Shops that build tanks and pressure vessels weld ring flanges onto plates by hand. The welder walks round the joint, and the bead varies with every change of stance. A maker of welding aids wants a portable flange circular welding carriage for them. It carries the shop's own hand torch once round the seam, weaving as it goes.

The flange is tacked to a level plate. It offers only its bore and faces to hold, and may not be drilled or marked outside the bore. One person lifts the carriage on, centres it and starts it. Speed, weave and dwell are set in gloves. Stop must cut motion and arc together. Spatter, grinding dust and a hot flange are normal, and the torch must be electrically insulated from the carriage. The wire feeder stands on any side, at least 600 mm above the plate. No mains socket is free.

The maker has a general machine, sheet-metal and welding shop, with regular suppliers for castings, mouldings, extrusions, gears, heat treatment, coatings, printed parts and electronics.

| Item | Target or limit |
|---|---|
| Volume | 60 a year |
| Flange | bore 140 to 160 mm, 8 to 20 mm thick |
| Seam diameter | 250 to 700 mm |
| Path | one turn plus 10° overlap |
| Travel speed | 200 to 600 mm/min |
| Torch | 180 A hand torch, neck 13 mm, nozzle 18 mm; 2 kg with its cable |
| Torch angle above plate | 45° to 60° |
| Weave | to 20 mm wide, 80 strokes a minute |
| Cable pull | 30 N at the torch, 90 N from the feeder |
| Rated turning torque | 18 N m |
| Supply | 24 V, 25 W, 4 h |
| Mass with torch | under 17 kg; handle takes 200 N |
| Height above plate | under 650 mm |

---

**What the seam asks**

The worst reach is the 700 mm seam with the torch at 45°. The torch's cable end then stands about 0.49 m from the rotation axis, so 30 N there asks 30 × 0.49 = 14.7 N m. The feeder's 90 N at the same place would ask 44 N m, more than twice the rated torque. That pull needs its own path.

**1. Hold the flange by its bore**

A magnetic foot would need centring by gauge for every seam, and would sit on hot steel. An expanding taper must gain 10 mm of radius between 140 and 160 mm bores. At 10° that takes 57 mm of draw, with a plate close below. A three-jaw scroll chuck centres itself and covers the range with one set of jaws, which move 16 mm inward from the 160 mm setting.

The chuck is 140 mm across and stands above the flange. Only the stepped top jaws enter the bore. Their toes rest on the flange and set the height, and their hardened, toothed steps bite. The toes are plain; whether they mark the face under the tipping load is to be tested. A 15-tooth sun drives an 81-tooth ring on the scroll, 5.4 to 1. The knob runs the jaws up, then pulls off a 10 mm hexagon so that a ring spanner can tighten them. With 8 N m I estimate 1,560 N a jaw.

**2. Turn round a fixed gear**

A motor on the axis would take the place of the tightening shaft, and its gearhead gives only 4 N m. So the motor rides on the platform, 54 mm off the axis, and its 18-tooth pinion walks round a fixed 90-tooth gear: 4 × 5 × 0.9 = 18 N m. The pinion has two bearings of its own, and the gearhead's shaft gives it torque only.

Two 16006 bearings carry the platform, 14 mm apart between centres. Feeder pull and torch overhang tip them with about 54 N m, or 54 / 0.014 = 3.9 kN each, against about 7 kN static rating. The short spacing keeps the drive low, but would show any play, so ground spacers and a self-locking nut preload the pair.

**3. Stop the feeder's pull over the axis**

A mast and bar hold the cable clamp on the rotation axis. The 90 N then has no lever on the drive and asks only friction, estimated at 2 N m. The clamp's mouth is a bell of 40 mm radius, so the cable may leave toward any side. Its rim is 548 mm above the plate on an 8 mm flange. The price is tipping: 90 × 0.548 = 49 N m on the chuck.

**4. Reach with an arm, trim with screws**

One long slide for the whole seam range would put some 225 mm of guideway beside the arc. Instead a slotted arm makes the coarse setting, and two short slides trim radius and height by ±22 mm, 1.25 mm a turn. One cross carriage serves both slides. A second hole pattern sets the arm 18 mm lower. The 20 mm flange at 45° needs about 29 mm of drop, more than the slide alone gives.

The arm is 50 x 8 mm aluminium, on edge. At 300 mm overhang, 32 N of head and torch bends it about 0.2 mm downward, since its slots leave three separate strips. The weight also twists it, but on level work that stays the same all round. Sideways, 30 N bends it about 2.4 mm. That lies along the seam, but the arm's end also turns by 1.5 × 2.4 / 300 = 0.012 rad. The wire, 140 mm in front of the arm, then moves about 1.7 mm across the seam, so a thicker arm must be worked out.

**5. Weave by swinging the torch**

A reciprocating slide would put more guides in the spatter. A pendulum needs only a sealed shaft. At ±5°, with the wire's end 141 mm from the axis, the weave is 25 mm wide.

The 30 N pull acts 204 mm above that axis: 6.1 N m. Spring and torch weight add up to 1.0. A 0.65 N m geared stepper can't do that directly, so a single-start worm turns a 25-tooth wheel: 0.65 × 25 × 0.47 = 7.6 N m. Its 4.4° lead angle holds the torch without power. A 70 N spring presses the wheel to one flank with 0.7 N m, which a pull of more than about 3 N the other way overcomes. The wire then shifts by the teeth's play, 0.08 × 141 / 12.5 = 0.9 mm, so less play or a stronger spring must be worked out with the larger stepper. A dowel stops the shaft at ±6°.

**6. Grip and insulate the torch**

A slit lever sets the torch angle. The torch lies in a hinged clamp with a swing bolt and thumb nut, inside a phenolic sleeve 1.3 mm thick that insulates it. Flush with the clamp, the sleeve would leave spatter only those 1.3 mm to bridge. So it stands out 10 mm toward the nozzle and 5 mm toward the handle, where a wider bore clears the neck's bend and the clamp keeps its full width. The sleeve's slit lies in the clamp's gap, under a phenolic strip 6 mm wide, which is glued along one edge only so that the slit can still close. Nothing stops the sleeve from sliding with the torch in the open clamp: 5 mm too far toward the nozzle puts its handle end flush. So both ends must be seen to stand out before the nut is tightened. Spatter that builds up on the sleeve must still be brushed off.

**7. Power and stop ride along**

A 24 V, 5.4 Ah pack sits behind the control box, so no supply lead winds up. The stop button opens the run relay and the trigger relay together. The trigger's lead to the welder isn't in the model yet; it must follow the torch cable over the axis. The three flange sockets have 7, 2 and 3 pins, so no plug enters another's socket. Six dials, 15 mm across and at least 24 mm between centres, set speed, overlap, weave and dwell; their use in gloves is to be tested. The weaver's cable arches over the radial slide. The torch cable is tied to the mast, with a slack loop to the torch.

**How 60 a year are made**

- Chuck body, spindle and scroll: turned and milled steel. Bearing and gear seats share a chucking where they must run true.
- External gears: hobbed. The ring gear is broached, so its teeth run right through.
- Top jaws: milled 42CrMo4, induction-hardened at the grip.
- Platform, slide bodies, arm and weaver housing: milled 6061, the last two anodised. This volume doesn't carry casting patterns.
- Box, panel and battery shelf: DC01 sheet, laser-cut, bent and powder-coated.
- Bracket: three laser-cut S235 plates, located by tabs and welded.
- Cable clamp: nylon powder print, which makes block and bell in one piece without tooling. Steel sleeves take the screw load.
- Bought: motors, bearings, bushes, guide rods, worm wheel, controls, battery and torch.

**Order of assembly and service**

1. Jaws and scroll go into the body. The spindle, with its pinions, closes the chuck.
2. Fixed gear, hub, bearings and locknut follow.
3. The platform goes on with its housing and felt ring, then collar, knob, pinion and gearmotor.
4. The box is built on the bench and screwed down. Battery, handle and mast follow.
5. The slides are built round the cross carriage and bolted to the bracket.
6. Arm, weaver, lever, clamp and torch come last, then the plugs.

The chuck is greased through its jaw slots. The weaver is topped up through the spring's hole. Slides and jaw slots are open to grinding dust, and covers or wipers for them have yet to be designed.

**Check against the brief**

| Target | Verdict |
|---|---|
| 60 a year | Met by process choice; not costed |
| Bore 140 to 160 mm | Met; jaws close to 128 mm |
| Flange 8 to 20 mm | Met; 20 mm at 45° uses the lower arm pattern |
| Seam 250 to 700 mm | Met; about 200 to 810 mm |
| One turn plus 10° | Met, 370°; jogged back afterwards |
| 200 to 600 mm/min | Top met: 3000 / 492 / 5 = 1.2 rpm, about 960 mm/min on the smallest seam. Smoothness at 0.09 rpm to be tested |
| Torch and 2 kg | Neck met, by a sleeve bored 12.9 mm; the arm's twist under 2 kg to be tested |
| 45° to 60° | Met on flanges to about 17 mm; goes down to 37°. At 60° beside a 20 mm flange the nozzle is under 1 mm from the edge, so weaving there needs a flatter torch |
| Weave 20 mm, 80 strokes | Width met. Speed against the full 30 N missed: an estimated 3 to 4 of 7.1 N m |
| Cable pull 30 N and 90 N | Rotation to be tested: about 17 of 18 N m before the drag of felt and seals. Chuck hold missed: an estimated 65 to 90 of 126 N m, to be tested on a hot flange once the force is doubled and the jaws are sprung |
| 18 N m | Not shown: the 18 N m rests on an estimated 0.9 in the gears, and felt and seals take their share. Unless measured losses leave 18 N m, a stronger gearmotor is needed |
| 24 V, 25 W, 4 h | Met with this stepper: 130 Wh / 25 W = 5.2 h. The larger one's draw is to be checked |
| Under 17 kg | Not shown: pieces estimated at 14.8 kg, above a first guess of 13.5 kg, and 1.5 kg more for the torch's cable make 16.3 kg. The heavier chuck, arm and stepper must be added before release |
| Handle 200 N | To be tested |
| Under 650 mm | Met: 560 mm on a 20 mm flange |

Trade-offs, and what must change:

- A stepper this small may give only 3 to 4 N m at full weaving speed. That covers ordinary weaving, but not the full cable pull. Its torque curve must be checked before ordering. A larger one is needed, with half as much again as the load, 1.5 × 7.1 / (25 × 0.47) = 0.9 N m, left at that speed; it makes the motor tube wider and the head heavier, and worm, wheel and lever must be worked out again for its torque at standstill.
- The chuck's tipping hold is estimated at 65 to 90 N m, and only after tightening by spanner. The feeder asks 49 of it, and the torch's overhang can add about 14. The bare knob isn't enough. A friction grip should hold twice its load, 2 × (49 + 14) = 126 N m, so jaws, scroll and gears must be worked out for about double the force.
- The scroll has no spring, so it must be drawn up again as the flange heats. Nobody can do that in mid-seam, so the jaws need springs that follow the bore; what these cost in centring has to be tested.
- The arm must be made thicker, the trigger's lead added, and covers or wipers designed for slides and jaw slots.
- There is no brake on the rotation, so the work must lie level.

The model that follows doesn't have these changes yet. Chuck, stepper and arm all hold up its release: a carriage that tips can hurt someone, a wider motor changes the parts round it, and an arm that turns shifts the bead. On flanges over about 17 mm, may the torch stand flatter than 60°?

design.py (build123d, millimetres) builds the pieces and their assembly, and ends with product, the parts list, where each made piece names the folder of its shop programs. Its other words: bodies: what moves as one, the first standing still; joins: how the copies of a body hold; joints: a tree, each at 0 in the pose drawn; stops: copies that meet at the end of a range; couples: gears, screws, belts and cables; springs: their two ends; cables: drawn only; order: each copy with the way it comes from, and how far; show: about six seconds of the product at work; stands: false if it is held, hung or bolted down; mounted: what a wall, door or bench holds; carries: the load of its use; yearly: how many are made in a year; spec: the ratings, loads, sizes and flows of such a product; drives: what moves each axis; tools: tool points with their payload. Part 1 of 4:

FILE: design.py
"""Portable circular welding carriage: a scroll chuck in the flange's bore, a platform that turns on it, cross slides, an arm and a pendulum weaver."""

import math
from bisect import bisect
from itertools import accumulate

from build123d import *


# ---------------------------------------------------------------- shop standards
PITCH = {2.5: 0.45, 3: 0.5, 4: 0.7, 5: 0.8, 6: 1, 8: 1.25}
CORE = {2.5: 2.05, 3: 2.5, 4: 3.3, 5: 4.2, 6: 5, 8: 6.8}
CLEAR = {3: 3.4, 4: 4.5, 5: 5.5, 6: 6.6, 8: 9}
SEAT = {3: 6, 4: 7.5, 5: 9.5, 6: 11, 8: 14}  # counterbores for ISO 4762 heads
SUNK = 2.24  # ISO 10642 head, times the thread
LEAD_IN, PLAY, TIGHT = 0.5, 0.04, 0.03  # chamfer; what comes off a running shaft; what goes onto a pressed one
WIDE_PLAY, RING_GRIP = 0.12, 0.01  # what comes off a large pilot; what comes off a small bearing's seat (N7)
DOWEL_SLOT = (4.8, 4.1)  # length and width, for a 4 mm dowel that only clocks a piece which is already located
UP, DOWN, RIGHT, LEFT, BACK, FRONT = (0, 0, 1), (0, 0, -1), (1, 0, 0), (-1, 0, 0), (0, 1, 0), (0, -1, 0)


def polar(radius, angle, *z):
    return (radius * math.cos(math.radians(angle)), radius * math.sin(math.radians(angle)), *z)


def circle_of(count, radius, first):
    return [polar(radius, first + k * 360 / count) for k in range(count)]


def at_x(x, spots):
    return [(x, y, z) for y, z in spots]


def at_y(y, spots):
    return [(x, y, z) for x, z in spots]


def at_z(z, spots):
    return [(x, y, z) for x, y in spots]


def grid(us, vs):
    return [(u, v) for u in us for v in vs]


# ---------------------------------------------------------------- the work
WORK_D, WORK_BORE, WORK_T, WORK_BEAD = 330, 160, 8, 9

# ---------------------------------------------------------------- chuck
CHUCK_D, CHUCK_BOTTOM, CHUCK_SEAM, CHUCK_TOP, CHUCK_EDGE = 140, 35, 74, 85, 2.5
CHUCK_ANGLE, JAW_ANGLES = -72, (0, 120, 240)
CHUCK_HOLE = 44
FLAT_ANGLE, FLAT_W, FLAT_AT, FLAT_CORNER = 70, 36, 63, 5.5
SLOT_W, SLOT_TOP = 34, 56
RIB_OUT, RIB_BOTTOM, RIB_TOP = 3, 41, 46  # guide ribs in the jaw slots
CHUCK_BOLTS, CHUCK_BOLT_SEAT = circle_of(3, 60, 36), 9  # M8
SCROLL_D, SCROLL_FACE, SCROLL_TOP, SCROLL_DEPTH = 106, 52.5, 65, 3.8
SCROLL_PITCH, SCROLL_START, SCROLL_TURNS, SCROLL_CENTRES = 8, 19, 4, 6  # a spiral of arcs about a hexagon's corners
SCROLL_HUB_D, SCROLL_HUB_BOTTOM, SCROLL_BORE = 28, 48, 10  # the hub stops the jaws
JAW_IN, JAW_OUT, JAW_PLAIN, JAW_PLAY = 30, 78, 70, 0.05  # radii of the master jaw as it grips
JAW_TRAVEL = JAW_IN - SCROLL_HUB_D / 2
TOOTH_T, TOOTH_W, TOOTH_ROOT, TOOTH_OUTER_R, TOOTH_INNER_R, TOOTH_FIRST, JAW_TEETH = 3.6, 14, 52.2, 18, 56, 32, 4
TOP_JAW_W, TOP_JAW_IN, TOE_OUT, TOE_TOP, TOE_BLEND = 18, 40, 94, 21, 2
GRIP_IN, GRIP_BOTTOM, GRIP_R, JAW_HEEL = 71, 1.5, 60, 17
SERRATIONS, SERRATION_D, SERRATION_DEPTH, SERRATION_STEP = 6, 4, 0.8, 3.5  # upright flutes in the grip; degrees between them
FURROWS, FURROW_AT = (1.5, 3.5, 5.5), WORK_BORE / 2 - 0.9  # level vees of 90 degrees, which leave squat pyramids; the lowest is the lead-in
TENON_AT, TENON_W, TENON_H, TENON_PLAY = 55, 6, 2.5, 0.12  # each top jaw is pushed inward against its groove's flank as it is screwed tight
JAW_SCREWS, JAW_SCREW_SEAT = [(46.5, 0), (63.5, 0)], 7  # M6
CHUCK_MODULE, SUN_TEETH, PLANET_TEETH, CHUCK_GEAR_W, CHUCK_BACKLASH = 1, 15, 33, 6, 0.1
RING_TEETH, RING_D, RING_ADDENDUM = SUN_TEETH + 2 * PLANET_TEETH, 104, 0.8
RING_SCREWS, RING_DOWELS = circle_of(4, 47.5, 45), circle_of(2, 47.5, 0)
PLANETS = circle_of(3, CHUCK_MODULE * (SUN_TEETH + PLANET_TEETH) / 2, 60)
PLANET_PIN_D, PLANET_SHANK_D, PLANET_PIN_TOP, END_PLAY = 8, 6, 81, 0.2
PLANET_HEAD, PLANET_SEAT = (11, 1.2), (11.5, 1.8)  # the pin's head, and its room in the pinion
SPINDLE_BOTTOM = SCROLL_TOP + CHUCK_GEAR_W + END_PLAY
KNOB_SHAFT_D, KNOB_SHAFT_TOP, KNOB_ANGLE = 12, 180, 24
SUN_PILOT_D, SUN_PILOT_BOTTOM = SCROLL_BORE - 0.2, 57  # leads the sun into the scroll before any teeth meet
HEX_FLATS, HEX_AT, HEX_PLAY = 10, 163, 0.1  # under the knob, for a 10 mm ring spanner (ISO 691): 8 N m gives about 1560 N a jaw
KNOB_SOCKET_TOP, KNOB_PILOT_TOP = KNOB_SHAFT_TOP + 0.5, KNOB_SHAFT_TOP + 3.5  # the pilot hole has room for the broach's chips
DETENT_AT, DETENT_D, DETENT_W = 174, 9, 2.5  # a groove round the hexagon
PLUNGER_D, PLUNGER_L, PLUNGER_BALL, PLUNGER_OUT = 4, 9, 2.5, 0.6  # its ball stands 0.8 out when free
KNOB_BUSH = (KNOB_SHAFT_D, 14, 15)  # bore, outside, length
KNOB_D, KNOB_STEM_D, KNOB_BOTTOM, KNOB_NECK, KNOB_TOP = 34, 19, 131, 163, 187

# ---------------------------------------------------------------- rotation
MAIN_BEARING = (30, 55, 9)  # 16006: bore, outside, width
BEARING_LOW, SPACER_T, SPACER_BORE, SHOULDER_D = 88.5, 5, 49, 37
BEARING_HIGH = BEARING_LOW + MAIN_BEARING[2] + SPACER_T
NUT_AT = BEARING_HIGH + MAIN_BEARING[2]
NUT_D, NUT_T, NUT_PITCH = 45, 9, 1.5  # a self-locking shaft nut M30 x 1.5; two pitches stand out of its friction ring
SPINDLE_TOP, SPINDLE_RELIEF = NUT_AT + NUT_T + 2 * NUT_PITCH, (27.6, NUT_AT - 2, NUT_AT + 0.5)
HUB_SEAT = NUT_AT + SPACER_T
MODULE, GEAR_TEETH, PINION_TEETH, BACKLASH = 1, 90, 18, 0.08
GEAR_BORE, GEAR_HUB_D, GEAR_BOTTOM, GEAR_TOP, GEAR_PILOT = 65, 84, 96, 105, 1.5
GEAR_SCREWS, GEAR_DOWEL, GEAR_SCREW_SEAT = circle_of(4, 37.5, 15), [polar(37.5, 150)], 4.5
GEAR_DOWEL_IN = 6  # in the spindle, and as far in the gear
HUB_D, HUB_BOTTOM, HUB_FLANGE_D, HUB_FLANGE_AT = 63, 87, 82, 106
HUB_SCREWS, DECK_SEAT = circle_of(4, 35, 45), 6
MOTOR_X = -MODULE * (GEAR_TEETH + PINION_TEETH) / 2
GEARHEAD_D, GEARHEAD_L, GEARHEAD_PILOT, MOTOR_D, MOTOR_L, ENCODER_D, ENCODER_L = 32, 50, 16, 29, 44, 25, 10
GEARHEAD_SCREWS, MOTOR_SHAFT_D, MOTOR_SHAFT_L, MOTOR_KEY = circle_of(4, 13, 45), 8, 19, 2
CARRIER_D, CARRIER_T = 18, 3  # the last planet carrier, on the shaft inside the gearhead
PINION_BEARING, PINION_BEARINGS_AT = (15, 24, 5), (106.5, 121)  # 6802: 1130 N on the lower at peak torque, against 1260 static
PINION_BOTTOM, PINION_W, PINION_SHOULDER_D, PINION_TOP = 95.5, 10, 17.8, 128.2
CIRCLIP, CIRCLIP_AT, CIRCLIP_GROOVE = (14.3, 18.7, 1), PINION_BEARINGS_AT[1] + PINION_BEARING[2], 1.1  # DIN 471 for a 15 shaft
BARREL_D, BARREL_LAND_D, BARREL_COLLAR_D, BARREL_COLLAR_T = 30, 21.5, 33, 3  # the pinion's housing
HUB_FLAT = MOTOR_X + BARREL_D / 2 + 1
MOUNT_W, MOUNT_L, MOUNT_T, MOUNT_HOLE = 32, 58, 3, 5
MOUNT_SCREWS = grid((MOTOR_X - 9, MOTOR_X + 9), (-23, 23))
HOUSING_D, HOUSING_BOTTOM, EAR_D, EAR_BOTTOM = 132, 93, 11.5, 98.5
HOUSING_WALL, HOUSING_FLOOR, HOUSING_HOLE, BLISTER_R, BLISTER_BLEND, EAR_BLEND = 3, 2, 96, 21, 9, 4.5
EARS = circle_of(4, 72.5, 45)
FELT_D, FELT_BORE, FELT_T = 110, 98, 10  # squeezed by a fifth, inside the chuck bolts' holes

# ---------------------------------------------------------------- platform, handle, mast
DECK_LEFT, DECK_RIGHT, DECK_W, DECK_BOTTOM, DECK_TOP = -123, 142.5, 130, 115, 128
DECK_HOLE, DECK_NUT_ROOM, DECK_NUT_TOP = 31, 47, NUT_AT + NUT_T + 1.5
MOTOR_AT = DECK_TOP + MOUNT_T
COLLAR_D, COLLAR_T, COLLAR_BORE, COLLAR_PILOT, COLLAR_SCREWS = 50, 10, 20, 2, circle_of(4, 19.5, -8)
COLLAR_RECESS, COLLAR_AT = 54, DECK_TOP - 1
POST_W, POST_T, POST_BOTTOM, POST_TOP, POST_CORNER = 25, 12, 118.5, 304, 3
POST_SCREWS, POST_SEAT = [(-7.5, 123.5), (7.5, 123.5)], 4.5
HANDLE_D, HANDLE_AT, HANDLE_SEAT, HANDLE_PILOT = 20, 291.5, 5, 1.5
HANDLE_L = DECK_W - 2 * POST_T + 2 * HANDLE_PILOT
LABEL_LEFT, LABEL_RIGHT, LABEL_T = 26, 87, 0.25
MAST_D, MAST_AT = 18, (-114, 76)
MAST_TOP, MAST_PILOT, MAST_THREAD, MAST_FLAT, MAST_PLAY = 490, 5, 22, 7, 0.1  # a flat at each end clocks foot and bar
MAST_L, MAST_FLAT_L = MAST_TOP - DECK_BOTTOM + MAST_PILOT, MAST_PILOT + 0.5
MAST_FOOT_W, MAST_FOOT_T, MAST_FOOT_FROM = 28, 16, 32  # the cable bar has the same section
MAST_SCREWS = [(MAST_AT[0], 40), (MAST_AT[0], 56)]
HOSE_CLAMP, HOSE_BORE, HOSE_SCREWS, HOSE_THREAD = (46, 33, 30), 12.7, (-14, 14), 13  # length, width of both halves, height
HOSE_SLEEVE = (6.4, 10, HOSE_CLAMP[1])  # the screws draw up on steel, and the nylon bears only the squeeze
BELL_R, BELL_ROOT_D, BELL_LIP = 40, 32, 5  # the clamp's mouth: the cable bends round it at 3.5 diameters
HOSE_ASIDE = (MAST_FOOT_W + HOSE_CLAMP[1]) / 2  # the clamp stands on the bar's side, with its bore on the rotation axis
HOSE_AT = math.sqrt(math.hypot(*MAST_AT) ** 2 - HOSE_ASIDE**2)
BAR_SCREWS = [(HOSE_AT + x, MAST_FOOT_W / 2, MAST_FOOT_T / 2) for x in HOSE_SCREWS]
BAR_ANGLE = math.degrees(math.atan2(-MAST_AT[1], -MAST_AT[0]) - math.atan2(HOSE_ASIDE, HOSE_AT))
TIE_AT, TIE_ANGLE, TIE_W, TIE_T = 385, 40, 7.6, 1.5  # it hangs the torch cable's loop on the mast

# ---------------------------------------------------------------- control box
BOX_LEFT, BOX_RIGHT, BOX_TOP, BOX_T, BEND_R = DECK_LEFT, -36, 253, 1.2, 1.5
BOX_SCREWS = [(-108, -22), (-108, 22), (-72, -42), (-72, 42)]
WINDOW = (-110, -49, 117)  # in the frame's top: left, right, width
MOTOR_NOTCH, FRAME_GAP, FRAME_CORNER = 1.5, 0.05, 2  # room round the motor mount; the open shell springs over the frame, and is clamped to it for welding
CLINCH_HOLE = {3: 4.2, 4: 5.4}
SOCKETS = [(-106.5, z) for z in (201.5, 171.5, 141.5)]  # GX16: weaver, trigger, supply
SOCKET_D, SOCKET_FLANGE_D, SOCKET_FLANGE_T, SOCKET_OUT, SOCKET_IN = 16, 28, 1.5, 11, 12
SOCKET_PINS = {"weaver": ([(0, 0), *circle_of(6, 3.3, 0)], 1.2), "trigger": (circle_of(2, 3, 0), 1.5), "supply": (circle_of(3, 3, 30), 1.5)}  # no plug enters another's socket
SOCKET_KEY, PLUG_FLUTES = 2, 24
PLUG_L, PLUG_BOOT_L, JACK_L = 35, 56, 21
SOCKET_SCREWS, SOCKET_PILOT, SOCKET_TURNS = circle_of(3, 11.5, 30), 1.7, (0, 0, 60)
DRIVER_SCREWS = grid((-81.5, -43.5), (134, 195.5))
DRIVER_RIGHT, DRIVER_BOTTOM, DRIVER_W, DRIVER_H, DRIVER_GAP, BOARD_T = -39.5, 130, 56, 84, 10, 1.6
DRIVER_Y = -DECK_W / 2 + BOX_T + DRIVER_GAP
DRIVER_PLUGS = {"supply": (49.5, 12.5), "trigger": (51, 41), "weaver": (51, 68), "motor": (11, 51), "panel": (23, 77.5)}  # on the board
DRIVER_HOLES = [(DRIVER_RIGHT - x, z - DRIVER_BOTTOM) for x, z in DRIVER_SCREWS]
PANEL_T, RIM_H, RIM_CORNER, RIM_GAP = 1.5, 16, 8, 0.2
PANEL_TOP = BOX_TOP + PANEL_T
PANEL_SCREWS = grid((-115, -44), (-57, 57))
POTS = [(-90.5, y) for y in (-48, -24, 0, 24, 48)] + [(-55, -46)]
LAMPS = [(x - 13, y) for x, y in POTS]
TOGGLES, BUTTONS = [(-68, 4), (-68, 19)], [(-56.5, -21), (-56.5, 31), (-56.5, 49)]  # jog, start, stop
POT_BUSH, TOGGLE_BUSH, LAMP_D, BUTTON_D, DIAL_D, DIAL_H, DIAL_AT = 7, 6, 8, 15, 15, 17, 4
POT_PINS, TOGGLE_PINS = [(-3.5, y) for y in (-2.5, 0, 2.5)], [(x, 0) for x in (-4.7, 0, 4.7)]
LAMP_PINS, BUTTON_PINS, PIN_D, PIN_HOLE, PIN_L = [(0, -1.27), (0, 1.27)], [(0, -3.5), (0, 3.5)], 0.9, 1, 3
BUTTON_STROKE, BUTTON_ROOM = 2, 18  # the frame stands back from the caps
STANDOFFS, STANDOFF_L = [(-74, -32), (-74, 40), (-101, -36), (-101, 36)], 12
CONTROL_LEFT, CONTROL_RIGHT, CONTROL_W = -109, -50, 114
CONTROL_PLUG = (-80, 16)  # under the board
CONTROL_TOP = PANEL_TOP - STANDOFF_L
CONTROL_GAP = STANDOFF_L - PANEL_T
BATTERY_W, BATTERY_H, BATTERY_AT = 42, 70, (-145.5, -2, 149)
BATTERY_L, PAD_W, PAD_L, PAD_T = 120, 32, 110, 2.5
BATTERY_JACK, BATTERY_ROCKER, BATTERY_USB, BATTERY_INLET, BATTERY_DISPLAY = (-11, 16), (0, 56), (-11, 31), (6, 40), (1, 9)
BATTERY_LEDGE = (-3, 45)
SHELF_T, SHELF_TOP, SHELF_BOTTOM, SHELF_SCREWS = 2, BATTERY_AT[2] - PAD_T, 129, [(-38, 136), (38, 136)]
STRAP_W, STRAP_T, STRAP_Y, STRAP_TOP, STRAP_X = 50, 1.5, 16, 236, BATTERY_AT[0] - BATTERY_W / 2  # over the pack; its inner face lies on the pack's side
STRAP_SCREWS = [(STRAP_Y + y, 229) for y in (-15, 15)]
TONGUE_W, TONGUE_L, TONGUE_PLAY, SHELF_EAR = 24, 7, 0.4, 7  # the strap's tongue, in a slot in the shelf's ear

# ---------------------------------------------------------------- bracket, slides, arm
PATTERN = 26  # four M5 on a square: every face of the slides
BRACKET_X, BRACKET_W, BRACKET_T, BRACKET_CORNER = 116, 53, 5, 8
BRACKET_FRONT, BRACKET_BACK, BRACKET_TOP = -65, 70, 189
BRACKET_SLOTS, BRACKET_SCREWS_Y = [(-55, -15), (14, 57)], (-26, 52)
BRACKET_SCREWS = grid((BRACKET_X - PATTERN / 2, BRACKET_X + PATTERN / 2), BRACKET_SCREWS_Y)
GUSSET_L, GUSSET_H, GUSSET_NOSE = 34, 30, 3
GUSSET_TAB, GUSSET_TAB_AT, TAB_PLAY = 10, 16, 0.2
WASHER_D, WASHER_T = 12, 1.2
SLIDE_L, SLIDE_W, SLIDE_T, SLIDE_CORNER, CHANNEL_W = 87, 54, 24, 3, 37
KNOB_PLATE_T, END_PLATE_T, SLIDE_GAP, OIL_D, OIL_PITCH = 11, 3, 4, 2.5, 26.5
SLIDE_BACK, SCREW_AXIS, ROD_D, ROD_AT, ROD_IN = 7.5, 15, 8, 12, (6, 2)
END_TONGUE, ROD_FLOAT = 2, 0.4
SLIDE_SCREWS, SLIDE_SEAT, SLIDE_THREAD = grid((-23, 23), (5.5, 18.5)), 3.2, 9.5
OIL_HOLES = [(SLIDE_L / 2 + k * OIL_PITCH, -SLIDE_W / 2, SCREW_AXIS) for k in (-1, 0, 1)]
SLIDE_PATTERN = grid((SLIDE_L / 2 - PATTERN / 2, SLIDE_L / 2 + PATTERN / 2), (-PATTERN / 2, PATTERN / 2))
ARM_DROP = 18  # a second pattern in the height slide sets the arm lower, for thick flanges
RODS = [(-ROD_AT, SCREW_AXIS), (ROD_AT, SCREW_AXIS)]
CARRIAGE_L, CARRIAGE_W, CARRIAGE_CLEAR = 41, 36.4, 0.7
CARRIAGE_AXIS = SLIDE_T - SCREW_AXIS + SLIDE_GAP / 2
ROD_BUSH, LEAD_NUT_D, LEAD_NUT_L = (ROD_D + 0.03, 10, 12), 11, 20
LEAD_D, LEAD_L, LEAD_RELIEF, LEAD_RELIEF_D = 8, 68, 3, 6.2
JOURNAL_D, JOURNAL_END, THRUST_AT, THRUST_D, THRUST_T = 6, -29, -2.2, 11, 2
THRUST_BUSH, THRUST_FLANGE = (JOURNAL_D, 8, 8), (12, 1)
STAR_D, STAR_HUB_D, STAR_HUB_L, STAR_L, STAR_SCREW_AT, JOURNAL_FLAT = 40, 22, 12, 23, 6, 0.5
THRUST_WASHER, LEAD_FLOAT = (6.1, 12, 2), 0.05
STAR_AT = -KNOB_PLATE_T - THRUST_WASHER[2] - LEAD_FLOAT  # set on a feeler gauge, so that the screw drives the slide both ways
SLIDE_SET = (SLIDE_L - END_TONGUE) / 2  # the carriage's middle, from each body's knob end: both stand at mid travel
CROSS_OUT, CROSS_DOWN = 22, 14.5  # from the carriage's radial half to its height half
RADIAL_AT = (BRACKET_X - SLIDE_L / 2, BRACKET_BACK + BRACKET_T, 164.5)
CROSS_AT = (RADIAL_AT[0] + SLIDE_SET, RADIAL_AT[1] + SLIDE_T + SLIDE_GAP / 2, RADIAL_AT[2])
HEIGHT_AT = (CROSS_AT[0] + CROSS_OUT, CROSS_AT[1] + SLIDE_GAP / 2 + SLIDE_T, CROSS_AT[2] - CROSS_DOWN + SLIDE_SET)
ARM_L, ARM_W, ARM_T, ARM_CORNER, ARM_SLOT_END, ARM_RIGHT = 400, 50, 8, 10, 12, 292
ARM_Y, ARM_Z = HEIGHT_AT[1], HEIGHT_AT[2] - SLIDE_L / 2
HEAD_LEFT, HEAD_W, HEAD_BOTTOM, HEAD_TOP, HEAD_FLANGE, HEAD_BLOCK_TOP = 234.5, 49, 129, 170, 5, 154
HEAD_SCREWS = [(x, ARM_Z + PATTERN / 2) for x in (244, 274)]
WEAVER_SCREWS = [(x, ARM_Z - PATTERN / 2) for x in (246, 266)]
WEAVER_DOWEL = [(256, 146)]

# ---------------------------------------------------------------- weaver: x across its block, y along its shaft, z up the motor tube
WEAVE_X, WEAVE_Z, WEAVER_TILT, TORCH_TILT = 252, 116.5, 21, 35
BLOCK_LEFT, BLOCK_RIGHT, BLOCK_BOTTOM, BLOCK_TOP, BLOCK_FRONT = -22, 35, -17, 35, 55
BLOCK_BACK, COVER_T, COVER_PILOT, WHEEL_ROOM, SHAFT_HOLE = 97, 6, 7, 29, 15
COVER_SCREWS = [(-17, -12), (-17, 30), (30, -12), (30, 18)]
SHAFT_BEARING, WORM_BEARING = (10, 19, 5), (6, 13, 5)  # 6800 and 686
THRUST_BEARING = (10, 22, 6)  # 6900: it takes the worm's thrust both ways, 610 N at the drive's full torque, against 1270 static
WORM_CLIP, WORM_SHIM, WORM_FLOAT = (8, 16, 1), (18, THRUST_BEARING[1] - 0.1, 0.2), 0.5  # DIN 6799; the worm slides in its lower bearing
SHAFT_SEAT, WORM_SEAT = SHAFT_BEARING[1] - RING_GRIP, WORM_BEARING[1] - RING_GRIP
FRONT_BEARING_AT, REAR_BEARING_AT, SHAFT_FRONT, SHAFT_COLLAR_D, SHAFT_THREAD = 57, BLOCK_BACK - COVER_PILOT, 41.8, 12.5, 10
WHEEL_TEETH, WHEEL_D, WHEEL_W, WHEEL_HUB_D, WHEEL_L, WHEEL_SPACER = 25, 28, 8, 18, 16, (10.1, 13, 2)
CHEEK_D, CHEEK_TOP, CHEEK_NOTCH, CHEEK_SEAT = 27, 12.5, 5, 1.5  # on the weave shaft: a flat for the magnets, a notch and a seat for the spring
WEAVE_STOP, STOP_AT, STOP_PIN = 6, (9, 67), (4, 35)  # degrees each way, one more than the widest stroke; a dowel across the wheel's room
STOP_FACE = STOP_AT[0] - STOP_PIN[0] / 2
CHEEK_FLAT = round(polar(CHEEK_D / 2, math.degrees(math.acos(2 * STOP_FACE / CHEEK_D)) + WEAVE_STOP)[0], 2)  # either end of this flat meets the dowel
BIAS_AT, BIAS_D, BIAS_WIRE, BIAS_COILS, BIAS_FITTED, BIAS_FREE = (-10, 67), 6.5, 1.2, 12, 25, 31  # 70 N, or 0.7 N m, keeps the wheel on one flank
KEY_W, KEY_L, KEY_SINK, KEY_AT = 3, 12, 1.8, 80  # DIN 6885
SHAFT_KEY_TOP = SHAFT_BEARING[0] / 2 - KEY_SINK + KEY_W
WORM_D, WORM_L, WORM_Y, WORM_ROOM, WORM_BACKLASH, WHEEL_BACKLASH = 13, 12, 76, 16.5, 0.05, 0.03
SHIM = (SHAFT_HOLE, SHAFT_BEARING[1] - 0.1, 0.2)  # bore, outside, thickness: picked to leave each shaft no end float
WORM_X, WORM_LEAD = (WORM_D + MODULE * WHEEL_TEETH) / 2, math.pi * MODULE
WHEEL_AT = WORM_Y - WHEEL_W / 2
WORM_LOW, WORM_HIGH, WORM_TOP, WORM_NECK_D, WORM_RELIEF, WORM_SCREW_AT = -14, 30.5, 47, 10, 6, 43.5
WORM_CLIP_AT = WORM_HIGH + THRUST_BEARING[2]
SENSOR_D, SENSOR_AT, SENSOR_TIP, SENSOR_L = 4, (0, 66.5), 15.5, 14  # it points at the shaft's axis and stands on the floor of a blind hole
MAGNET, MAGNET_SINK, MAGNETS_X = (3, 2), 1.5, (-2, 2)  # one north up and one south up
LEAD_X, LEAD_SLOT_W, LEAD_SLOT_DEPTH = 9, 3, 4  # the sensor's cores run under the motor flange, and up through it
SENSOR_LEAD = (LEAD_X - WORM_X, SENSOR_AT[1] - WORM_Y)
FLANGE_T, FLANGE_LEFT, FLANGE_SCREWS = 4, -4, grid((WORM_X - 12, WORM_X + 12), (WORM_Y - 17.5, WORM_Y + 17.5))
FLANGE_TOP, FLANGE_BORE, FLANGE_SEAT, LEAD_HOLE = 50, 12, 7, 2.5
STEPPER_D, STEPPER_L, STEPPER_PILOT, STEPPER_SHAFT_D, STEPPER_SHAFT_L, STEPPER_FLAT = 25, 70, 7, 4, 12, 0.5
STEPPER_SCREWS = circle_of(2, 8.5, 135)
TUBE_D, TUBE_BORE, TUBE_TOP, CAP_T = 34, 31, 133, 5
WEAVER_CABLE_D = 6.5
CAP_PILOT, CAP_BORE, CAP_ROOF, CAP_SCREW_AT, TUBE_SCREWS, GLAND_THREAD = 9, 22, 2, 128, (0, 90), (12, 1.5)

# ---------------------------------------------------------------- lever and clamp: z along the nozzle
LEVER_FRONT, LEVER_T, LEVER_R, LEVER_LEFT, LEVER_RIGHT, LEVER_TOP, LEVER_LOW, LEVER_SLIT = 38, 15, 11, -9, 21, 28, 0, 1.5
LEVER_SCREW_AT, LEVER_SEAT, LEVER_RECESS = 14, 3, 4
LEVER_SPACER = (10.1, 13, FRONT_BEARING_AT - LEVER_FRONT - LEVER_T)  # between the lever and the front bearing's inner ring
LEVER_MID = LEVER_FRONT + LEVER_T / 2
LINK_SCREWS, LINK_THREAD = [(LEVER_MID, 6), (LEVER_MID, 22)], 12.5
LINK_T, LINK_FRONT, LINK_TOP, LINK_R, LINK_BLEND = 5, 35, 30, 16, 14
TORCH_Y, CLAMP_AT = -9, -22
SWIVEL, SWIVEL_R, SWIVEL_PIN_D, SWIVEL_PILOT_D, SWIVEL_PILOT_L = 12, 10.5, 4, 10, 4
SWIVEL_PIN_L, SWIVEL_PIN_IN, SWIVEL_THREAD, PIN_PLAY = 14, 9.5, 13, 0.2
SWIVEL_WASHER, SPRUNG = (6.4, 17, 3), 0.5
CLAMP_W, CLAMP_FRONT, CLAMP_BACK, CLAMP_GAP, BASE_T, BASE_FOOT_D, JAW_T = 30, -20, 21, 3.5, 19, 28, 13
HINGE_AT, HINGE_R, HINGE_W, HINGE_BLEND, FORK_PLAY, CLAMP_PIN_D = (-4.5, 16), 5, 12, 4.5, 0.3, 3
BOLT_AT, BOLT_L, BOLT_SLOT, BOLT_SLOT_END, BOLT_SLOT_FLOOR = (10, -14.5), 55, 6.5, -9, 17.5
BOLT_HEAD_D, BOLT_EYE_T, BOLT_COLLAR, BOLT_THREAD_FROM = 8, 6, (9, 13), 18
THUMB_D, THUMB_T, THUMB_BOSS_D, THUMB_BOSS = 34, 8, 14, 5
WORK_ANGLES, BOLT_SWING, JAW_SWING = (-63.5, 18), 116, 157  # until each meets its neighbour
SLEEVE_D, SLEEVE_GRIP, SLEEVE_SLIT = 15.5, 0.09, 1.5
SLEEVE_ENDS, SLEEVE_FLARE, SLIT_COVER = (-25, 20), 13.8, (6, 1.2)  # it stands out of the clamp both ways, bored wider where the neck bends; the cover's width and thickness

# ---------------------------------------------------------------- hand torch, MB15 type
NECK_D, NECK_FROM, NECK_BEND_AT, NECK_R, NECK_BEND, NECK_ROLL, NECK_END = 13, -48, -6, 45, 46, 40, 31
HOLDER_D, NOZZLE_D, NOZZLE_FROM, NOZZLE_TIP = 15, 18, -66, -126
GRIP_ROWS = [(30, -16, 17, -11, 11, 3), (36, -18, 24, -13, 13, 3.5), (52, -20, 25, -14, 14, 3.5), (70, -16, 27, -13, 13, 3.5), (77, -15, 28, -13, 13, 3.5), (86, -15, 20, -13, 13, 3.5),
             (94, -15, 14, -13, 13, 3.5), (106, -15, 15, -13, 13, 3.5), (117, -15, 12, -13, 13, 3.5), (126, -15, 14, -13, 13, 3.5), (137, -14, 11, -13, 13, 3.5),
             (149, -16, 16, -13, 13, 3.5), (159, -18, 15, -14, 14, 3), (166, -16, 14, -13, 13, 2.6)]  # along, back, fingers' side, two flanks, fullness
GRIP_SCREWS, GRIP_SCREW_SEAT, GRIP_SEAM = [(35, 13), (38, -12), (90, 6), (129, 7)], 9.5, 0.6
GRIP_RIBS, GRIP_RIB_PITCH, GRIP_RIB_FROM, GRIP_RIB_ANGLE, GRIP_RIB_FIELD = 17, 4, 92, 33, ((96, 150), (-12, 4))
BOOT_L, BOOT_D, BOOT_END_D, BOOT_LEAN, TORCH_CABLE_D = 35, 23, 20, 8, 13

# ---------------------------------------------------------------- frames
CHUCK = Rot(0, 0, CHUCK_ANGLE)
JAWS = [CHUCK * Rot(0, 0, a) for a in JAW_ANGLES]
KNOB = Rot(0, 0, KNOB_ANGLE)
PINION = Pos(MOTOR_X, 0, 0) * Rot(0, 0, 180 / PINION_TEETH)
SLIDES = [Plane(RADIAL_AT, x_dir=RIGHT, z_dir=BACK).location, Plane(HEIGHT_AT, x_dir=DOWN, z_dir=FRONT).location]
SCREW_LINES = [s * Plane((0, 0, SCREW_AXIS), x_dir=way, z_dir=RIGHT).location for s, way in zip(SLIDES, (DOWN, FRONT))]
WEAVER = Pos(WEAVE_X, 0, WEAVE_Z) * Rot(0, WEAVER_TILT, 0)
WORM = WEAVER * Pos(WORM_X, WORM_Y, 0)
SHAFT = WEAVER * Rot(-90, 0, 0)
LEVER = Pos(WEAVE_X, 0, WEAVE_Z) * Rot(0, TORCH_TILT, 0)
CLAMP = LEVER * Pos(0, TORCH_Y, CLAMP_AT)
TORCH = LEVER * Pos(0, TORCH_Y, 0) * Rot(0, 0, 180 - NECK_ROLL)
NECK_TOP = (NECK_R - polar(NECK_R, NECK_BEND)[0], NECK_BEND_AT + polar(NECK_R, NECK_BEND)[1])
GRIP = TORCH * Pos(NECK_TOP[0], 0, NECK_TOP[1]) * Rot(0, NECK_BEND, 0) * Plane((0, 0, 0), x_dir=UP, z_dir=BACK).location
BOOT = GRIP * Pos(GRIP_ROWS[-1][0], 0, 0) * Rot(0, 0, BOOT_LEAN) * Rot(0, 90, 0)


def point(frame, *xyz):
    return [round(v, 3) for v in (frame * Pos(*xyz)).position]


def way(frame, direction):
    return [round(v, 6) for v in (frame * Pos(*direction)).position - frame.position]


def on_weaver(spots):
    """Places on the arm, as the tilted weaver sees them."""
    return [tuple(point(WEAVER.inverse(), x, 0, z)[::2]) for x, z in spots]


# ================================================================ features
ABOVE, BELOW = (Align.CENTER, Align.CENTER, Align.MIN), (Align.CENTER, Align.CENTER, Align.MAX)


def facing(spots, out, frame=Location()):
    """A place at each spot, with its z pointing out of the face."""
    return [frame * Plane(origin=p, z_dir=out).location for p in spots]


def turned(*points):
    """A half section through (radius, z); a third number chamfers that corner."""
    corners = []
    for before, p, after in zip(points[-1:] + points[:-1], points, points[1:] + points[:1]):
        here = Vector(*p[:2])
        corners += [here + (Vector(*q[:2]) - here).normalized() * p[2] for q in (before, after)] if len(p) > 2 else [here]
    with BuildSketch(Plane.XZ) as sketch:
        Polygon(*corners, align=None)
    return sketch.sketch


def ring(bore, d, z0, z1, edge=0.0):
    """The half section of a plain ring, its four corners chamfered by edge."""
    return turned(*[p + (edge,) * bool(edge) for p in ((bore / 2, z0), (d / 2, z0), (d / 2, z1), (bore / 2, z1))])


def block(xs, ys, zs, mode=Mode.ADD):
    with Locations((min(xs), min(ys), min(zs))):
        Box(*(abs(b - a) for a, b in (xs, ys, zs)), align=Align.MIN, mode=mode)


def both(size):
    return -size / 2, size / 2


def boss(spots, out, d, height):
    with Locations(*facing(spots, out)):
        Cylinder(d / 2, height, align=ABOVE)


def drill(spots, out, d, depth):
    with Locations(*facing(spots, out)):
        Cylinder(d / 2, depth, align=BELOW, mode=Mode.SUBTRACT)


def sink(spots, out, d, mouth):
    with Locations(*facing(spots, out)):
        Cone(d / 2, mouth / 2, (mouth - d) / 2, align=BELOW, mode=Mode.SUBTRACT)


def ream(spots, out, d, depth, blind=False):
    """A fitting hole with its lead-in; a small blind one has the drill's room under the reamer."""
    drill(spots, out, d, depth)
    sink(spots, out, d, d + 2 * (LEAD_IN if d >= 6 else 0.3))
    if blind:
        drill(spots, out, d - 0.2, depth + 1)


def tap(spots, out, size, depth, blind=True):
    """A thread; a blind one is drilled two pitches deeper."""
    drill(spots, out, size, depth)
    if blind:
        drill(spots, out, CORE[size], depth + 2 * PITCH[size])


def dowel_slot(spot, z, depth):
    """A slot from z upward that points at the piece's axis, so that its dowel fixes the angle and leaves the distance free."""
    with BuildSketch(Plane.XY.offset(z)) as sketch:
        with Locations(spot):
            SlotOverall(*DOWEL_SLOT, rotation=math.degrees(math.atan2(spot[1], spot[0])))
    extrude(sketch.sketch, depth, dir=UP, mode=Mode.SUBTRACT)


def counterbore(spots, out, size, seat, depth):
    drill(spots, out, CLEAR[size], depth)
    drill(spots, out, SEAT[size], seat)


def countersink(spots, out, size, depth):
    drill(spots, out, CLEAR[size], depth)
    sink(spots, out, CLEAR[size], SUNK * size)


def outline(plane, *points):
    """A sketch through (u, v); a third number rounds that corner."""
    with BuildSketch(plane) as sketch:
        Polygon(*[p[:2] for p in points], align=None)
        for u, v, radius in (p for p in points if len(p) > 2):
            fillet(sketch.vertices().sort_by_distance((u, v, 0))[0], radius)
    return sketch.sketch


def hexagon(z, flats):
    with BuildSketch(Plane.XY.offset(z)) as sketch:
        RegularPolygon(flats / 2, 6, major_radius=False)
    return sketch.sketch


def gear(module, teeth, backlash, z=0.0, tip=1.0, root=1.25, turn=0.0):
    """An involute outline, 20 degrees, with a tooth on x."""
    pitch, pressure = module * teeth / 2, math.radians(20)
    base, low, high = pitch * math.cos(pressure), pitch - root * module, pitch + tip * module
    involute = lambda a: math.tan(a) - a
    half = lambda r: math.degrees((math.pi * module / 2 - backlash) / (2 * pitch) + involute(pressure) - involute(math.acos(min(base / r, 1))))
    start = max(base, low)
    radii = [start + (high - start) * f for f in (0, 0.1, 0.3, 0.6, 1)]
    edges = []
    for k in range(teeth):
        mid, step = turn + k * 360 / teeth, 360 / teeth
        edges += [Edge.make_spline([Vector(polar(r, mid + side * half(r), z)) for r in radii]) for side in (-1, 1)]
        edges += [Edge.make_line(polar(low, mid + side * half(low), z), polar(start, mid + side * half(low), z)) for side in (-1, 1) if start > low]
        edges.append(Edge.make_three_point_arc(*(polar(high, mid + side * half(high), z) for side in (-1, 0, 1))))
        edges.append(Edge.make_three_point_arc(*(polar(low, mid + a, z) for a in (half(low), step / 2, step - half(low)))))
    return Face(Wire(edges))


def superellipse(x, y0, y1, z0, z1, n):
    """One section of a sculpted body, across x."""
    y, half, edges = (y0 + y1) / 2, (y1 - y0) / 2, []
    for high in (z1, z0):
        turns = [k * math.pi / 400 for k in range(401)]
        fine = [Vector(x, y + half * math.copysign(abs(math.cos(t)) ** (2 / n), math.cos(t)), high * abs(math.sin(t)) ** (2 / n) if 0 < k < 400 else 0) for k, t in enumerate(turns)]
        run = [0, *accumulate((b - a).length for a, b in zip(fine, fine[1:]))]
        spots = [(bisect(run, s := run[-1] * k / 12) - 1, s) for k in range(1, 12)]
        points = [fine[0], *(fine[i] + (fine[i + 1] - fine[i]) * ((s - run[i]) / (run[i + 1] - run[i])) for i, s in spots), fine[-1]]
        ends = [Vector(0, 0, side * high).normalized() * (run[-1] / 12) for side in (1, -1)]
        edges.append(Edge.make_spline(points, ends, parameters=list(range(13)), scale=False))
    return Wire(edges)


def sculpted(rows, count=36):
    """A smooth solid through the rows, lofted at even steps on curves that never overshoot them."""
    steps = [b[0] - a[0] for a, b in zip(rows, rows[1:])]
    rates = [[(v - u) / h for u, v in zip(a, b)] for a, b, h in zip(rows, rows[1:], steps)]
    slopes = [rates[0], *([2 * p * q / (p + q) if p * q > 0 else 0 for p, q in zip(a, b)] for a, b in zip(rates, rates[1:])), rates[-1]]
    sections = []
    for i in range(count):
        s, k = i * sum(steps) / (count - 1), 0
        while k < len(steps) - 1 and s > steps[k]:
            s, k = s - steps[k], k + 1
        t, h = s / steps[k], steps[k]
        sections.append(superellipse(*[(1 + 2 * t) * (1 - t) ** 2 * a + t * (1 - t) ** 2 * h * p + t * t * (3 - 2 * t) * b + t * t * (t - 1) * h * q
                                       for a, b, p, q in zip(rows[k], rows[k + 1], slopes[k], slopes[k + 1])]))
    return Solid.make_loft(sections)


# ================================================================ chuck
def make_chuck_body():
    with BuildPart() as part:
        revolve(turned((CHUCK_HOLE / 2, CHUCK_BOTTOM), (CHUCK_D / 2, CHUCK_BOTTOM, LEAD_IN), (CHUCK_D / 2, CHUCK_SEAM, LEAD_IN), (SCROLL_D / 2, CHUCK_SEAM, LEAD_IN),
                       (SCROLL_D / 2, SCROLL_FACE), (CHUCK_HOLE / 2, SCROLL_FACE)), Axis.Z)
        for angle in JAW_ANGLES:
            with Locations(Rot(0, 0, angle)):
                block((0, CHUCK_D), both(SLOT_W - 2 * RIB_OUT), (CHUCK_BOTTOM, SLOT_TOP), Mode.SUBTRACT)
                block((0, CHUCK_D), both(SLOT_W), (CHUCK_BOTTOM, RIB_BOTTOM), Mode.SUBTRACT)
                block((0, CHUCK_D), both(SLOT_W), (RIB_TOP, SLOT_TOP), Mode.SUBTRACT)
        with BuildSketch(Plane.XY.offset(CHUCK_BOTTOM)):
            with PolarLocations(FLAT_AT + FLAT_W / 2, len(JAW_ANGLES), FLAT_ANGLE):
                RectangleRounded(FLAT_W, FLAT_W, FLAT_CORNER)
        extrude(amount=CHUCK_SEAM - CHUCK_BOTTOM, mode=Mode.SUBTRACT)
        counterbore(at_z(CHUCK_BOTTOM, CHUCK_BOLTS), DOWN, 8, CHUCK_BOLT_SEAT, CHUCK_SEAM - CHUCK_BOTTOM)
    return part.part


def spiral(k, offset, along=0.0):
    """A point on arc k of the scroll, offset outward from the rib's middle; the spiral grows clockwise."""
    step, side = 360 / SCROLL_CENTRES, SCROLL_PITCH / SCROLL_CENTRES
    centre = Vector(polar(side / (2 * math.sin(math.radians(step / 2))), -90 - (k + 0.5) * step))
    return centre + Vector(polar(SCROLL_START + offset + (k + 0.5) * side, -(k + along) * step))


def make_scroll():
    arcs, half, floor = SCROLL_TURNS * SCROLL_CENTRES - 1, SCROLL_PITCH / 4, SCROLL_FACE + SCROLL_DEPTH
    radius = (SCROLL_D - WIDE_PLAY) / 2
    with BuildPart() as part:
        revolve(turned((SCROLL_BORE / 2, SCROLL_HUB_BOTTOM, LEAD_IN), (SCROLL_HUB_D / 2, SCROLL_HUB_BOTTOM, LEAD_IN), (SCROLL_HUB_D / 2, floor), (radius, floor),
                       (radius, SCROLL_TOP, LEAD_IN), (SCROLL_BORE / 2, SCROLL_TOP, LEAD_IN)), Axis.Z)
        with BuildSketch(Plane.XY.offset(SCROLL_FACE)):
            with BuildLine():
                for k in range(arcs):
                    for offset in (-half, half):
                        ThreePointArc(spiral(k, offset), spiral(k, offset, 0.5), spiral(k, offset, 1))
                for k, turn in ((0, -half), (arcs, half)):
                    across = (spiral(k, half) - spiral(k, 0)).normalized()
                    ThreePointArc(spiral(k, -half), spiral(k, 0) + Vector(across.Y, -across.X) * turn, spiral(k, half))
            make_face()
        extrude(amount=SCROLL_DEPTH, dir=UP)
        tap(at_z(SCROLL_TOP, RING_SCREWS), UP, 4, 5)
        ream(at_z(SCROLL_TOP, RING_DOWELS), UP, 4, 4.2, blind=True)
    return part.part


def ring_teeth(z=0.0):
    return gear(CHUCK_MODULE, RING_TEETH, -CHUCK_BACKLASH, z, tip=1.25, root=RING_ADDENDUM)


def make_ring_gear():
    """One dowel locates it in a reamed hole, and the other clocks it in a slot."""
    with BuildPart() as part:
        revolve(turned((0, 0), (RING_D / 2, 0), (RING_D / 2, CHUCK_GEAR_W, LEAD_IN), (0, CHUCK_GEAR_W)), Axis.Z)
        extrude(ring_teeth(), CHUCK_GEAR_W, dir=UP, mode=Mode.SUBTRACT)
        countersink(at_z(CHUCK_GEAR_W, RING_SCREWS), UP, 4, CHUCK_GEAR_W)
        drill(at_z(CHUCK_GEAR_W, RING_DOWELS[:1]), UP, 4, CHUCK_GEAR_W)
        dowel_slot(RING_DOWELS[1], 0, CHUCK_GEAR_W)
    return part.part


def make_chuck_pinion():
    with BuildPart() as part:
        extrude(gear(CHUCK_MODULE, PLANET_TEETH, CHUCK_BACKLASH), CHUCK_GEAR_W, dir=UP)
        drill([(0, 0, 0)], DOWN, *PLANET_SEAT)
        ream([(0, 0, PLANET_SEAT[1])], DOWN, PLANET_PIN_D, CHUCK_GEAR_W)
    return part.part


def make_pinion_pin():
    """Pressed home to its shoulder; the head keeps the pinion on the spindle while the chuck is closed."""
    seat, run, head = (PLANET_SHANK_D + TIGHT) / 2, (PLANET_PIN_D - PLAY) / 2, PLANET_HEAD[0] / 2
    end, top = END_PLAY - CHUCK_GEAR_W, PLANET_PIN_TOP - SPINDLE_BOTTOM
    with BuildPart() as part:
        revolve(turned((0, end), (head, end, 0.3), (head, end + PLANET_HEAD[1]), (run, end + PLANET_HEAD[1]), (run, 0), (seat, 0), (seat, top, LEAD_IN), (0, top)), Axis.Z)
    return part.part


def make_master_jaw(number):
    """Jaws 1, 2 and 3 differ by a third of the scroll's pitch."""
    groove = SCROLL_START + SCROLL_PITCH / 2 - SCROLL_PITCH * JAW_ANGLES[number - 1] / 360
    first = TOOTH_FIRST + (groove - TOOTH_FIRST) % SCROLL_PITCH
    half, top, aside = SLOT_W / 2 - JAW_PLAY, SLOT_TOP - 2 * JAW_PLAY, -SCROLL_PITCH / (2 * math.pi)
    with BuildPart() as part:
        block((JAW_IN, JAW_OUT), (-half, half), (CHUCK_BOTTOM, TOOTH_ROOT))
        block((JAW_PLAIN, JAW_OUT), (-half, half), (TOOTH_ROOT, top))
        for side in (-1, 1):
            block((JAW_IN, JAW_OUT), (side * half, side * (half - RIB_OUT - 0.2)), (RIB_BOTTOM - JAW_PLAY, RIB_TOP + JAW_PLAY), Mode.SUBTRACT)
        for k in range(JAW_TEETH):
            middle = first + k * SCROLL_PITCH
            with BuildSketch(Plane.XY.offset(TOOTH_ROOT)):
                with Locations((middle, 0)):
                    Rectangle(SCROLL_PITCH * 2, TOOTH_W)
                with Locations((middle + TOOTH_T / 2 - TOOTH_OUTER_R, aside)):
                    Circle(TOOTH_OUTER_R, mode=Mode.INTERSECT)
                with Locations((middle - TOOTH_T / 2 - TOOTH_INNER_R, aside)):
                    Circle(TOOTH_INNER_R, mode=Mode.SUBTRACT)
            extrude(amount=top - TOOTH_ROOT)
        block((TENON_AT - TENON_W / 2, TENON_AT + TENON_W / 2), (-half, half), (CHUCK_BOTTOM, CHUCK_BOTTOM + TENON_H + LEAD_IN), Mode.SUBTRACT)
        tap(at_z(CHUCK_BOTTOM, JAW_SCREWS), DOWN, 6, 11)
    return part.part


def make_master_jaw_1():
    return make_master_jaw(1)


def make_master_jaw_2():
    return make_master_jaw(2)


def make_master_jaw_3():
    return make_master_jaw(3)

def make_top_jaw():
    """The toe rests on the work, and the crowned, toothed step under it bites into the bore."""
    tenon, span = (TENON_W - TENON_PLAY) / 2, (SERRATIONS - 1) * SERRATION_STEP
    with BuildPart() as part:
        extrude(outline(Plane.XZ, (TOP_JAW_IN, CHUCK_BOTTOM), (TOP_JAW_IN, JAW_HEEL), (GRIP_IN, JAW_HEEL), (GRIP_IN, WORK_T), (TOE_OUT, WORK_T), (TOE_OUT, TOE_TOP),
                        (JAW_OUT, TOE_TOP, TOE_BLEND), (JAW_OUT, CHUCK_BOTTOM)), TOP_JAW_W / 2, both=True)
        block((TENON_AT - tenon, TENON_AT + tenon), both(TOP_JAW_W), (CHUCK_BOTTOM, CHUCK_BOTTOM + TENON_H))
        with BuildSketch(Plane.XY.offset(GRIP_BOTTOM)):
            with Locations((GRIP_IN, 0)):
                Rectangle(TOE_OUT - GRIP_IN, TOP_JAW_W, align=(Align.MIN, Align.CENTER))
            with Locations((WORK_BORE / 2 - GRIP_R, 0)):
                Circle(GRIP_R, mode=Mode.INTERSECT)
                with PolarLocations(GRIP_R + SERRATION_D / 2 - SERRATION_DEPTH, SERRATIONS, -span / 2, span, endpoint=True):
                    Circle(SERRATION_D / 2, mode=Mode.SUBTRACT)
        extrude(amount=WORK_T - GRIP_BOTTOM)
        for z in FURROWS:
            extrude(outline(Plane.XZ, (FURROW_AT, z), (FURROW_AT + 1, z - 1), (FURROW_AT + 1, z + 1)), TOP_JAW_W, both=True, mode=Mode.SUBTRACT)
        block((FURROW_AT, TOE_OUT), both(TOP_JAW_W), (FURROWS[-1], WORK_T), Mode.SUBTRACT)  # clear of the bore's edge
        counterbore(at_z(JAW_HEEL, JAW_SCREWS), DOWN, 6, JAW_SCREW_SEAT, CHUCK_BOTTOM - JAW_HEEL)
    return part.part


def make_spindle():
    """Its flange is the chuck's back cover."""
    seat, (relief, relief_from, relief_to), pilot = MAIN_BEARING[0] / 2, SPINDLE_RELIEF, CHUCK_TOP + GEAR_PILOT
    with BuildPart() as part:
        revolve(turned((KNOB_BUSH[1] / 2, SPINDLE_BOTTOM, LEAD_IN), ((SCROLL_D - WIDE_PLAY) / 2, SPINDLE_BOTTOM, LEAD_IN), ((SCROLL_D - WIDE_PLAY) / 2, CHUCK_SEAM),
                       (CHUCK_D / 2, CHUCK_SEAM, LEAD_IN), (CHUCK_D / 2, CHUCK_TOP, CHUCK_EDGE), ((GEAR_BORE - PLAY) / 2, CHUCK_TOP), ((GEAR_BORE - PLAY) / 2, pilot, 0.3),
                       (SHOULDER_D / 2, pilot), (SHOULDER_D / 2, BEARING_LOW), (seat, BEARING_LOW), (seat, relief_from), (relief / 2, relief_from), (relief / 2, relief_to),
                       (seat, relief_to), (seat, SPINDLE_TOP, 1), (KNOB_BUSH[1] / 2, SPINDLE_TOP, LEAD_IN)), Axis.Z)
        tap(at_z(CHUCK_TOP, CHUCK_BOLTS), UP, 8, CHUCK_TOP - CHUCK_SEAM, blind=False)
        tap(at_z(CHUCK_TOP, GEAR_SCREWS), UP, 4, CHUCK_TOP - SPINDLE_BOTTOM, blind=False)
        ream(at_z(CHUCK_TOP, GEAR_DOWEL), UP, 4, GEAR_DOWEL_IN, blind=True)
        ream(at_z(SPINDLE_BOTTOM, PLANETS), DOWN, PLANET_SHANK_D, pilot - SPINDLE_BOTTOM)
    return part.part


def make_knob_shaft():
    """With the knob pulled off, a ring spanner takes its hexagon afresh every 30 degrees, on the side away from the box."""
    radius, sun_top = (KNOB_SHAFT_D - PLAY) / 2, SCROLL_TOP + CHUCK_GEAR_W
    with BuildPart() as part:
        extrude(hexagon(HEX_AT, HEX_FLATS), KNOB_SHAFT_TOP - HEX_AT)
        revolve(turned((0, HEX_AT), (radius, HEX_AT), (radius, KNOB_SHAFT_TOP, 1.5), (0, KNOB_SHAFT_TOP)), Axis.Z, mode=Mode.INTERSECT)
        revolve(ring(DETENT_D, KNOB_SHAFT_D, *[DETENT_AT + v for v in both(DETENT_W)]), Axis.Z, mode=Mode.SUBTRACT)
        revolve(turned((0, sun_top), (radius, sun_top), (radius, HEX_AT), (0, HEX_AT)), Axis.Z)
        extrude(gear(CHUCK_MODULE, SUN_TEETH, CHUCK_BACKLASH, SCROLL_TOP), CHUCK_GEAR_W, dir=UP)
        revolve(turned((0, SUN_PILOT_BOTTOM), (SUN_PILOT_D / 2, SUN_PILOT_BOTTOM, 1), (SUN_PILOT_D / 2, SCROLL_TOP), (0, SCROLL_TOP)), Axis.Z)
    return part.part


def make_knob():
    """It runs the jaws up to the bore. It sits on the shaft's shoulder, held by a ball plunger, and pulls off with about 20 N."""
    with BuildPart() as part:
        revolve(turned((0, KNOB_BOTTOM), (KNOB_STEM_D / 2, KNOB_BOTTOM, LEAD_IN), (KNOB_STEM_D / 2, KNOB_NECK), (KNOB_D / 2, KNOB_NECK, 1), (KNOB_D / 2, KNOB_TOP, 1), (0, KNOB_TOP)), Axis.Z)
        ream([(0, 0, KNOB_BOTTOM)], DOWN, KNOB_SHAFT_D, HEX_AT - KNOB_BOTTOM)
        drill([(0, 0, KNOB_BOTTOM)], DOWN, HEX_FLATS + 2 * HEX_PLAY, KNOB_PILOT_TOP - KNOB_BOTTOM)
        extrude(hexagon(HEX_AT, HEX_FLATS + HEX_PLAY), KNOB_SOCKET_TOP - HEX_AT, mode=Mode.SUBTRACT)
        tap([(0, KNOB_D / 2, DETENT_AT)], BACK, PLUNGER_D, KNOB_D / 2, blind=False)
    return part.part


# ================================================================ rotation
def make_fixed_gear():
    """The spindle's register centres it, and a dowel clocks it in a slot."""
    with BuildPart() as part:
        extrude(gear(MODULE, GEAR_TEETH, BACKLASH, GEAR_BOTTOM), GEAR_TOP - GEAR_BOTTOM, dir=UP)
        revolve(turned((0, CHUCK_TOP), (GEAR_HUB_D / 2, CHUCK_TOP, LEAD_IN), (GEAR_HUB_D / 2, GEAR_BOTTOM), (0, GEAR_BOTTOM)), Axis.Z)
        ream([(0, 0, CHUCK_TOP)], DOWN, GEAR_BORE, GEAR_TOP - CHUCK_TOP)
        sink([(0, 0, GEAR_TOP)], UP, GEAR_BORE, GEAR_BORE + 2 * LEAD_IN)
        counterbore(at_z(GEAR_TOP, GEAR_SCREWS), UP, 4, GEAR_SCREW_SEAT, GEAR_TOP - CHUCK_TOP)
        dowel_slot(GEAR_DOWEL[0], CHUCK_TOP, GEAR_DOWEL_IN + LEAD_IN)
    return part.part


def make_bearing_hub():
    """Both bearings sit in one bore; their outer rings are shut in between its lip and the platform by two ground spacers."""
    pilot, top = (HUB_D - PLAY) / 2, HUB_SEAT - 0.2
    with BuildPart() as part:
        revolve(turned((SPACER_BORE / 2, HUB_BOTTOM), (HUB_D / 2, HUB_BOTTOM, LEAD_IN), (HUB_D / 2, HUB_FLANGE_AT), (HUB_FLANGE_D / 2, HUB_FLANGE_AT, LEAD_IN),
                       (HUB_FLANGE_D / 2, DECK_BOTTOM, LEAD_IN), (pilot, DECK_BOTTOM), (pilot, top, 0.3), (MAIN_BEARING[1] / 2, top, LEAD_IN), (MAIN_BEARING[1] / 2, BEARING_LOW),
                       (SPACER_BORE / 2, BEARING_LOW)), Axis.Z)
        block((-HUB_FLANGE_D, HUB_FLAT), both(HUB_FLANGE_D), (HUB_FLANGE_AT, DECK_BOTTOM), Mode.SUBTRACT)  # room for the pinion's housing
        tap(at_z(DECK_BOTTOM, HUB_SCREWS), UP, 6, DECK_BOTTOM - HUB_FLANGE_AT, blind=False)
    return part.part


def make_bearing_spacer():
    with BuildPart() as part:
        revolve(ring(SPACER_BORE, MAIN_BEARING[1] - 0.3, 0, SPACER_T), Axis.Z)
    return part.part


def make_inner_spacer():
    """Ground about 0.1 thinner than the outer spacer, so that the locknut, drawn tight, preloads the bearings; drawn as thick"""
    with BuildPart() as part:
        revolve(ring(MAIN_BEARING[0] + 0.2, SHOULDER_D, 0, SPACER_T), Axis.Z)
    return part.part


def make_drive_pinion():
    """It runs in two bearings of its own, and the gearhead's keyed shaft floats in it and gives only torque."""
    journal, shoulder, groove = PINION_BEARING[0] / 2, PINION_BEARINGS_AT[0], CIRCLIP[0] / 2
    with BuildPart() as part:
        extrude(gear(MODULE, PINION_TEETH, BACKLASH, PINION_BOTTOM), shoulder - PINION_BOTTOM, dir=UP)
        revolve(ring(PINION_SHOULDER_D, BARREL_D, PINION_BOTTOM + PINION_W, shoulder), Axis.Z, mode=Mode.SUBTRACT)
        revolve(turned((0, shoulder), (journal, shoulder), (journal, CIRCLIP_AT), (groove, CIRCLIP_AT), (groove, CIRCLIP_AT + CIRCLIP_GROOVE),
                       (journal, CIRCLIP_AT + CIRCLIP_GROOVE), (journal, PINION_TOP, LEAD_IN), (0, PINION_TOP)), Axis.Z)
        ream([(0, 0, PINION_TOP)], UP, MOTOR_SHAFT_D, PINION_TOP - PINION_BOTTOM)
        block((0, MOTOR_SHAFT_D / 2 + MOTOR_KEY / 2), both(MOTOR_KEY), (PINION_BOTTOM, PINION_TOP), Mode.SUBTRACT)
    return part.part


def make_pinion_housing():
    """It hangs in the platform by its collar, under the motor mount; a land between the seats locates the pinion both ways."""
    (low, high), seat, barrel, under = PINION_BEARINGS_AT, (PINION_BEARING[1] - RING_GRIP) / 2, (BARREL_D - PLAY) / 2, DECK_TOP - BARREL_COLLAR_T
    with BuildPart() as part:
        revolve(turned((seat, low, LEAD_IN), (barrel, low, LEAD_IN), (barrel, under), (BARREL_COLLAR_D / 2, under), (BARREL_COLLAR_D / 2, DECK_TOP, 0.3), (seat, DECK_TOP, LEAD_IN),
                       (seat, high), (BARREL_LAND_D / 2, high), (BARREL_LAND_D / 2, low + PINION_BEARING[2]), (seat, low + PINION_BEARING[2])), Axis.Z)
    return part.part


def make_motor_mount():
    with BuildPart() as part:
        with BuildSketch():
            RectangleRounded(MOUNT_W, MOUNT_L, 4)
            Circle(GEARHEAD_PILOT / 2 + 0.1, mode=Mode.SUBTRACT)
            with Locations(*[(x - MOTOR_X, y) for x, y in MOUNT_SCREWS]):  # wide, for the pinion's bore centres the gearhead before the screws are tightened
                Circle(MOUNT_HOLE / 2, mode=Mode.SUBTRACT)
        extrude(amount=MOUNT_T)
        countersink(at_z(0, GEARHEAD_SCREWS), DOWN, 3, MOUNT_T)
    return part.part
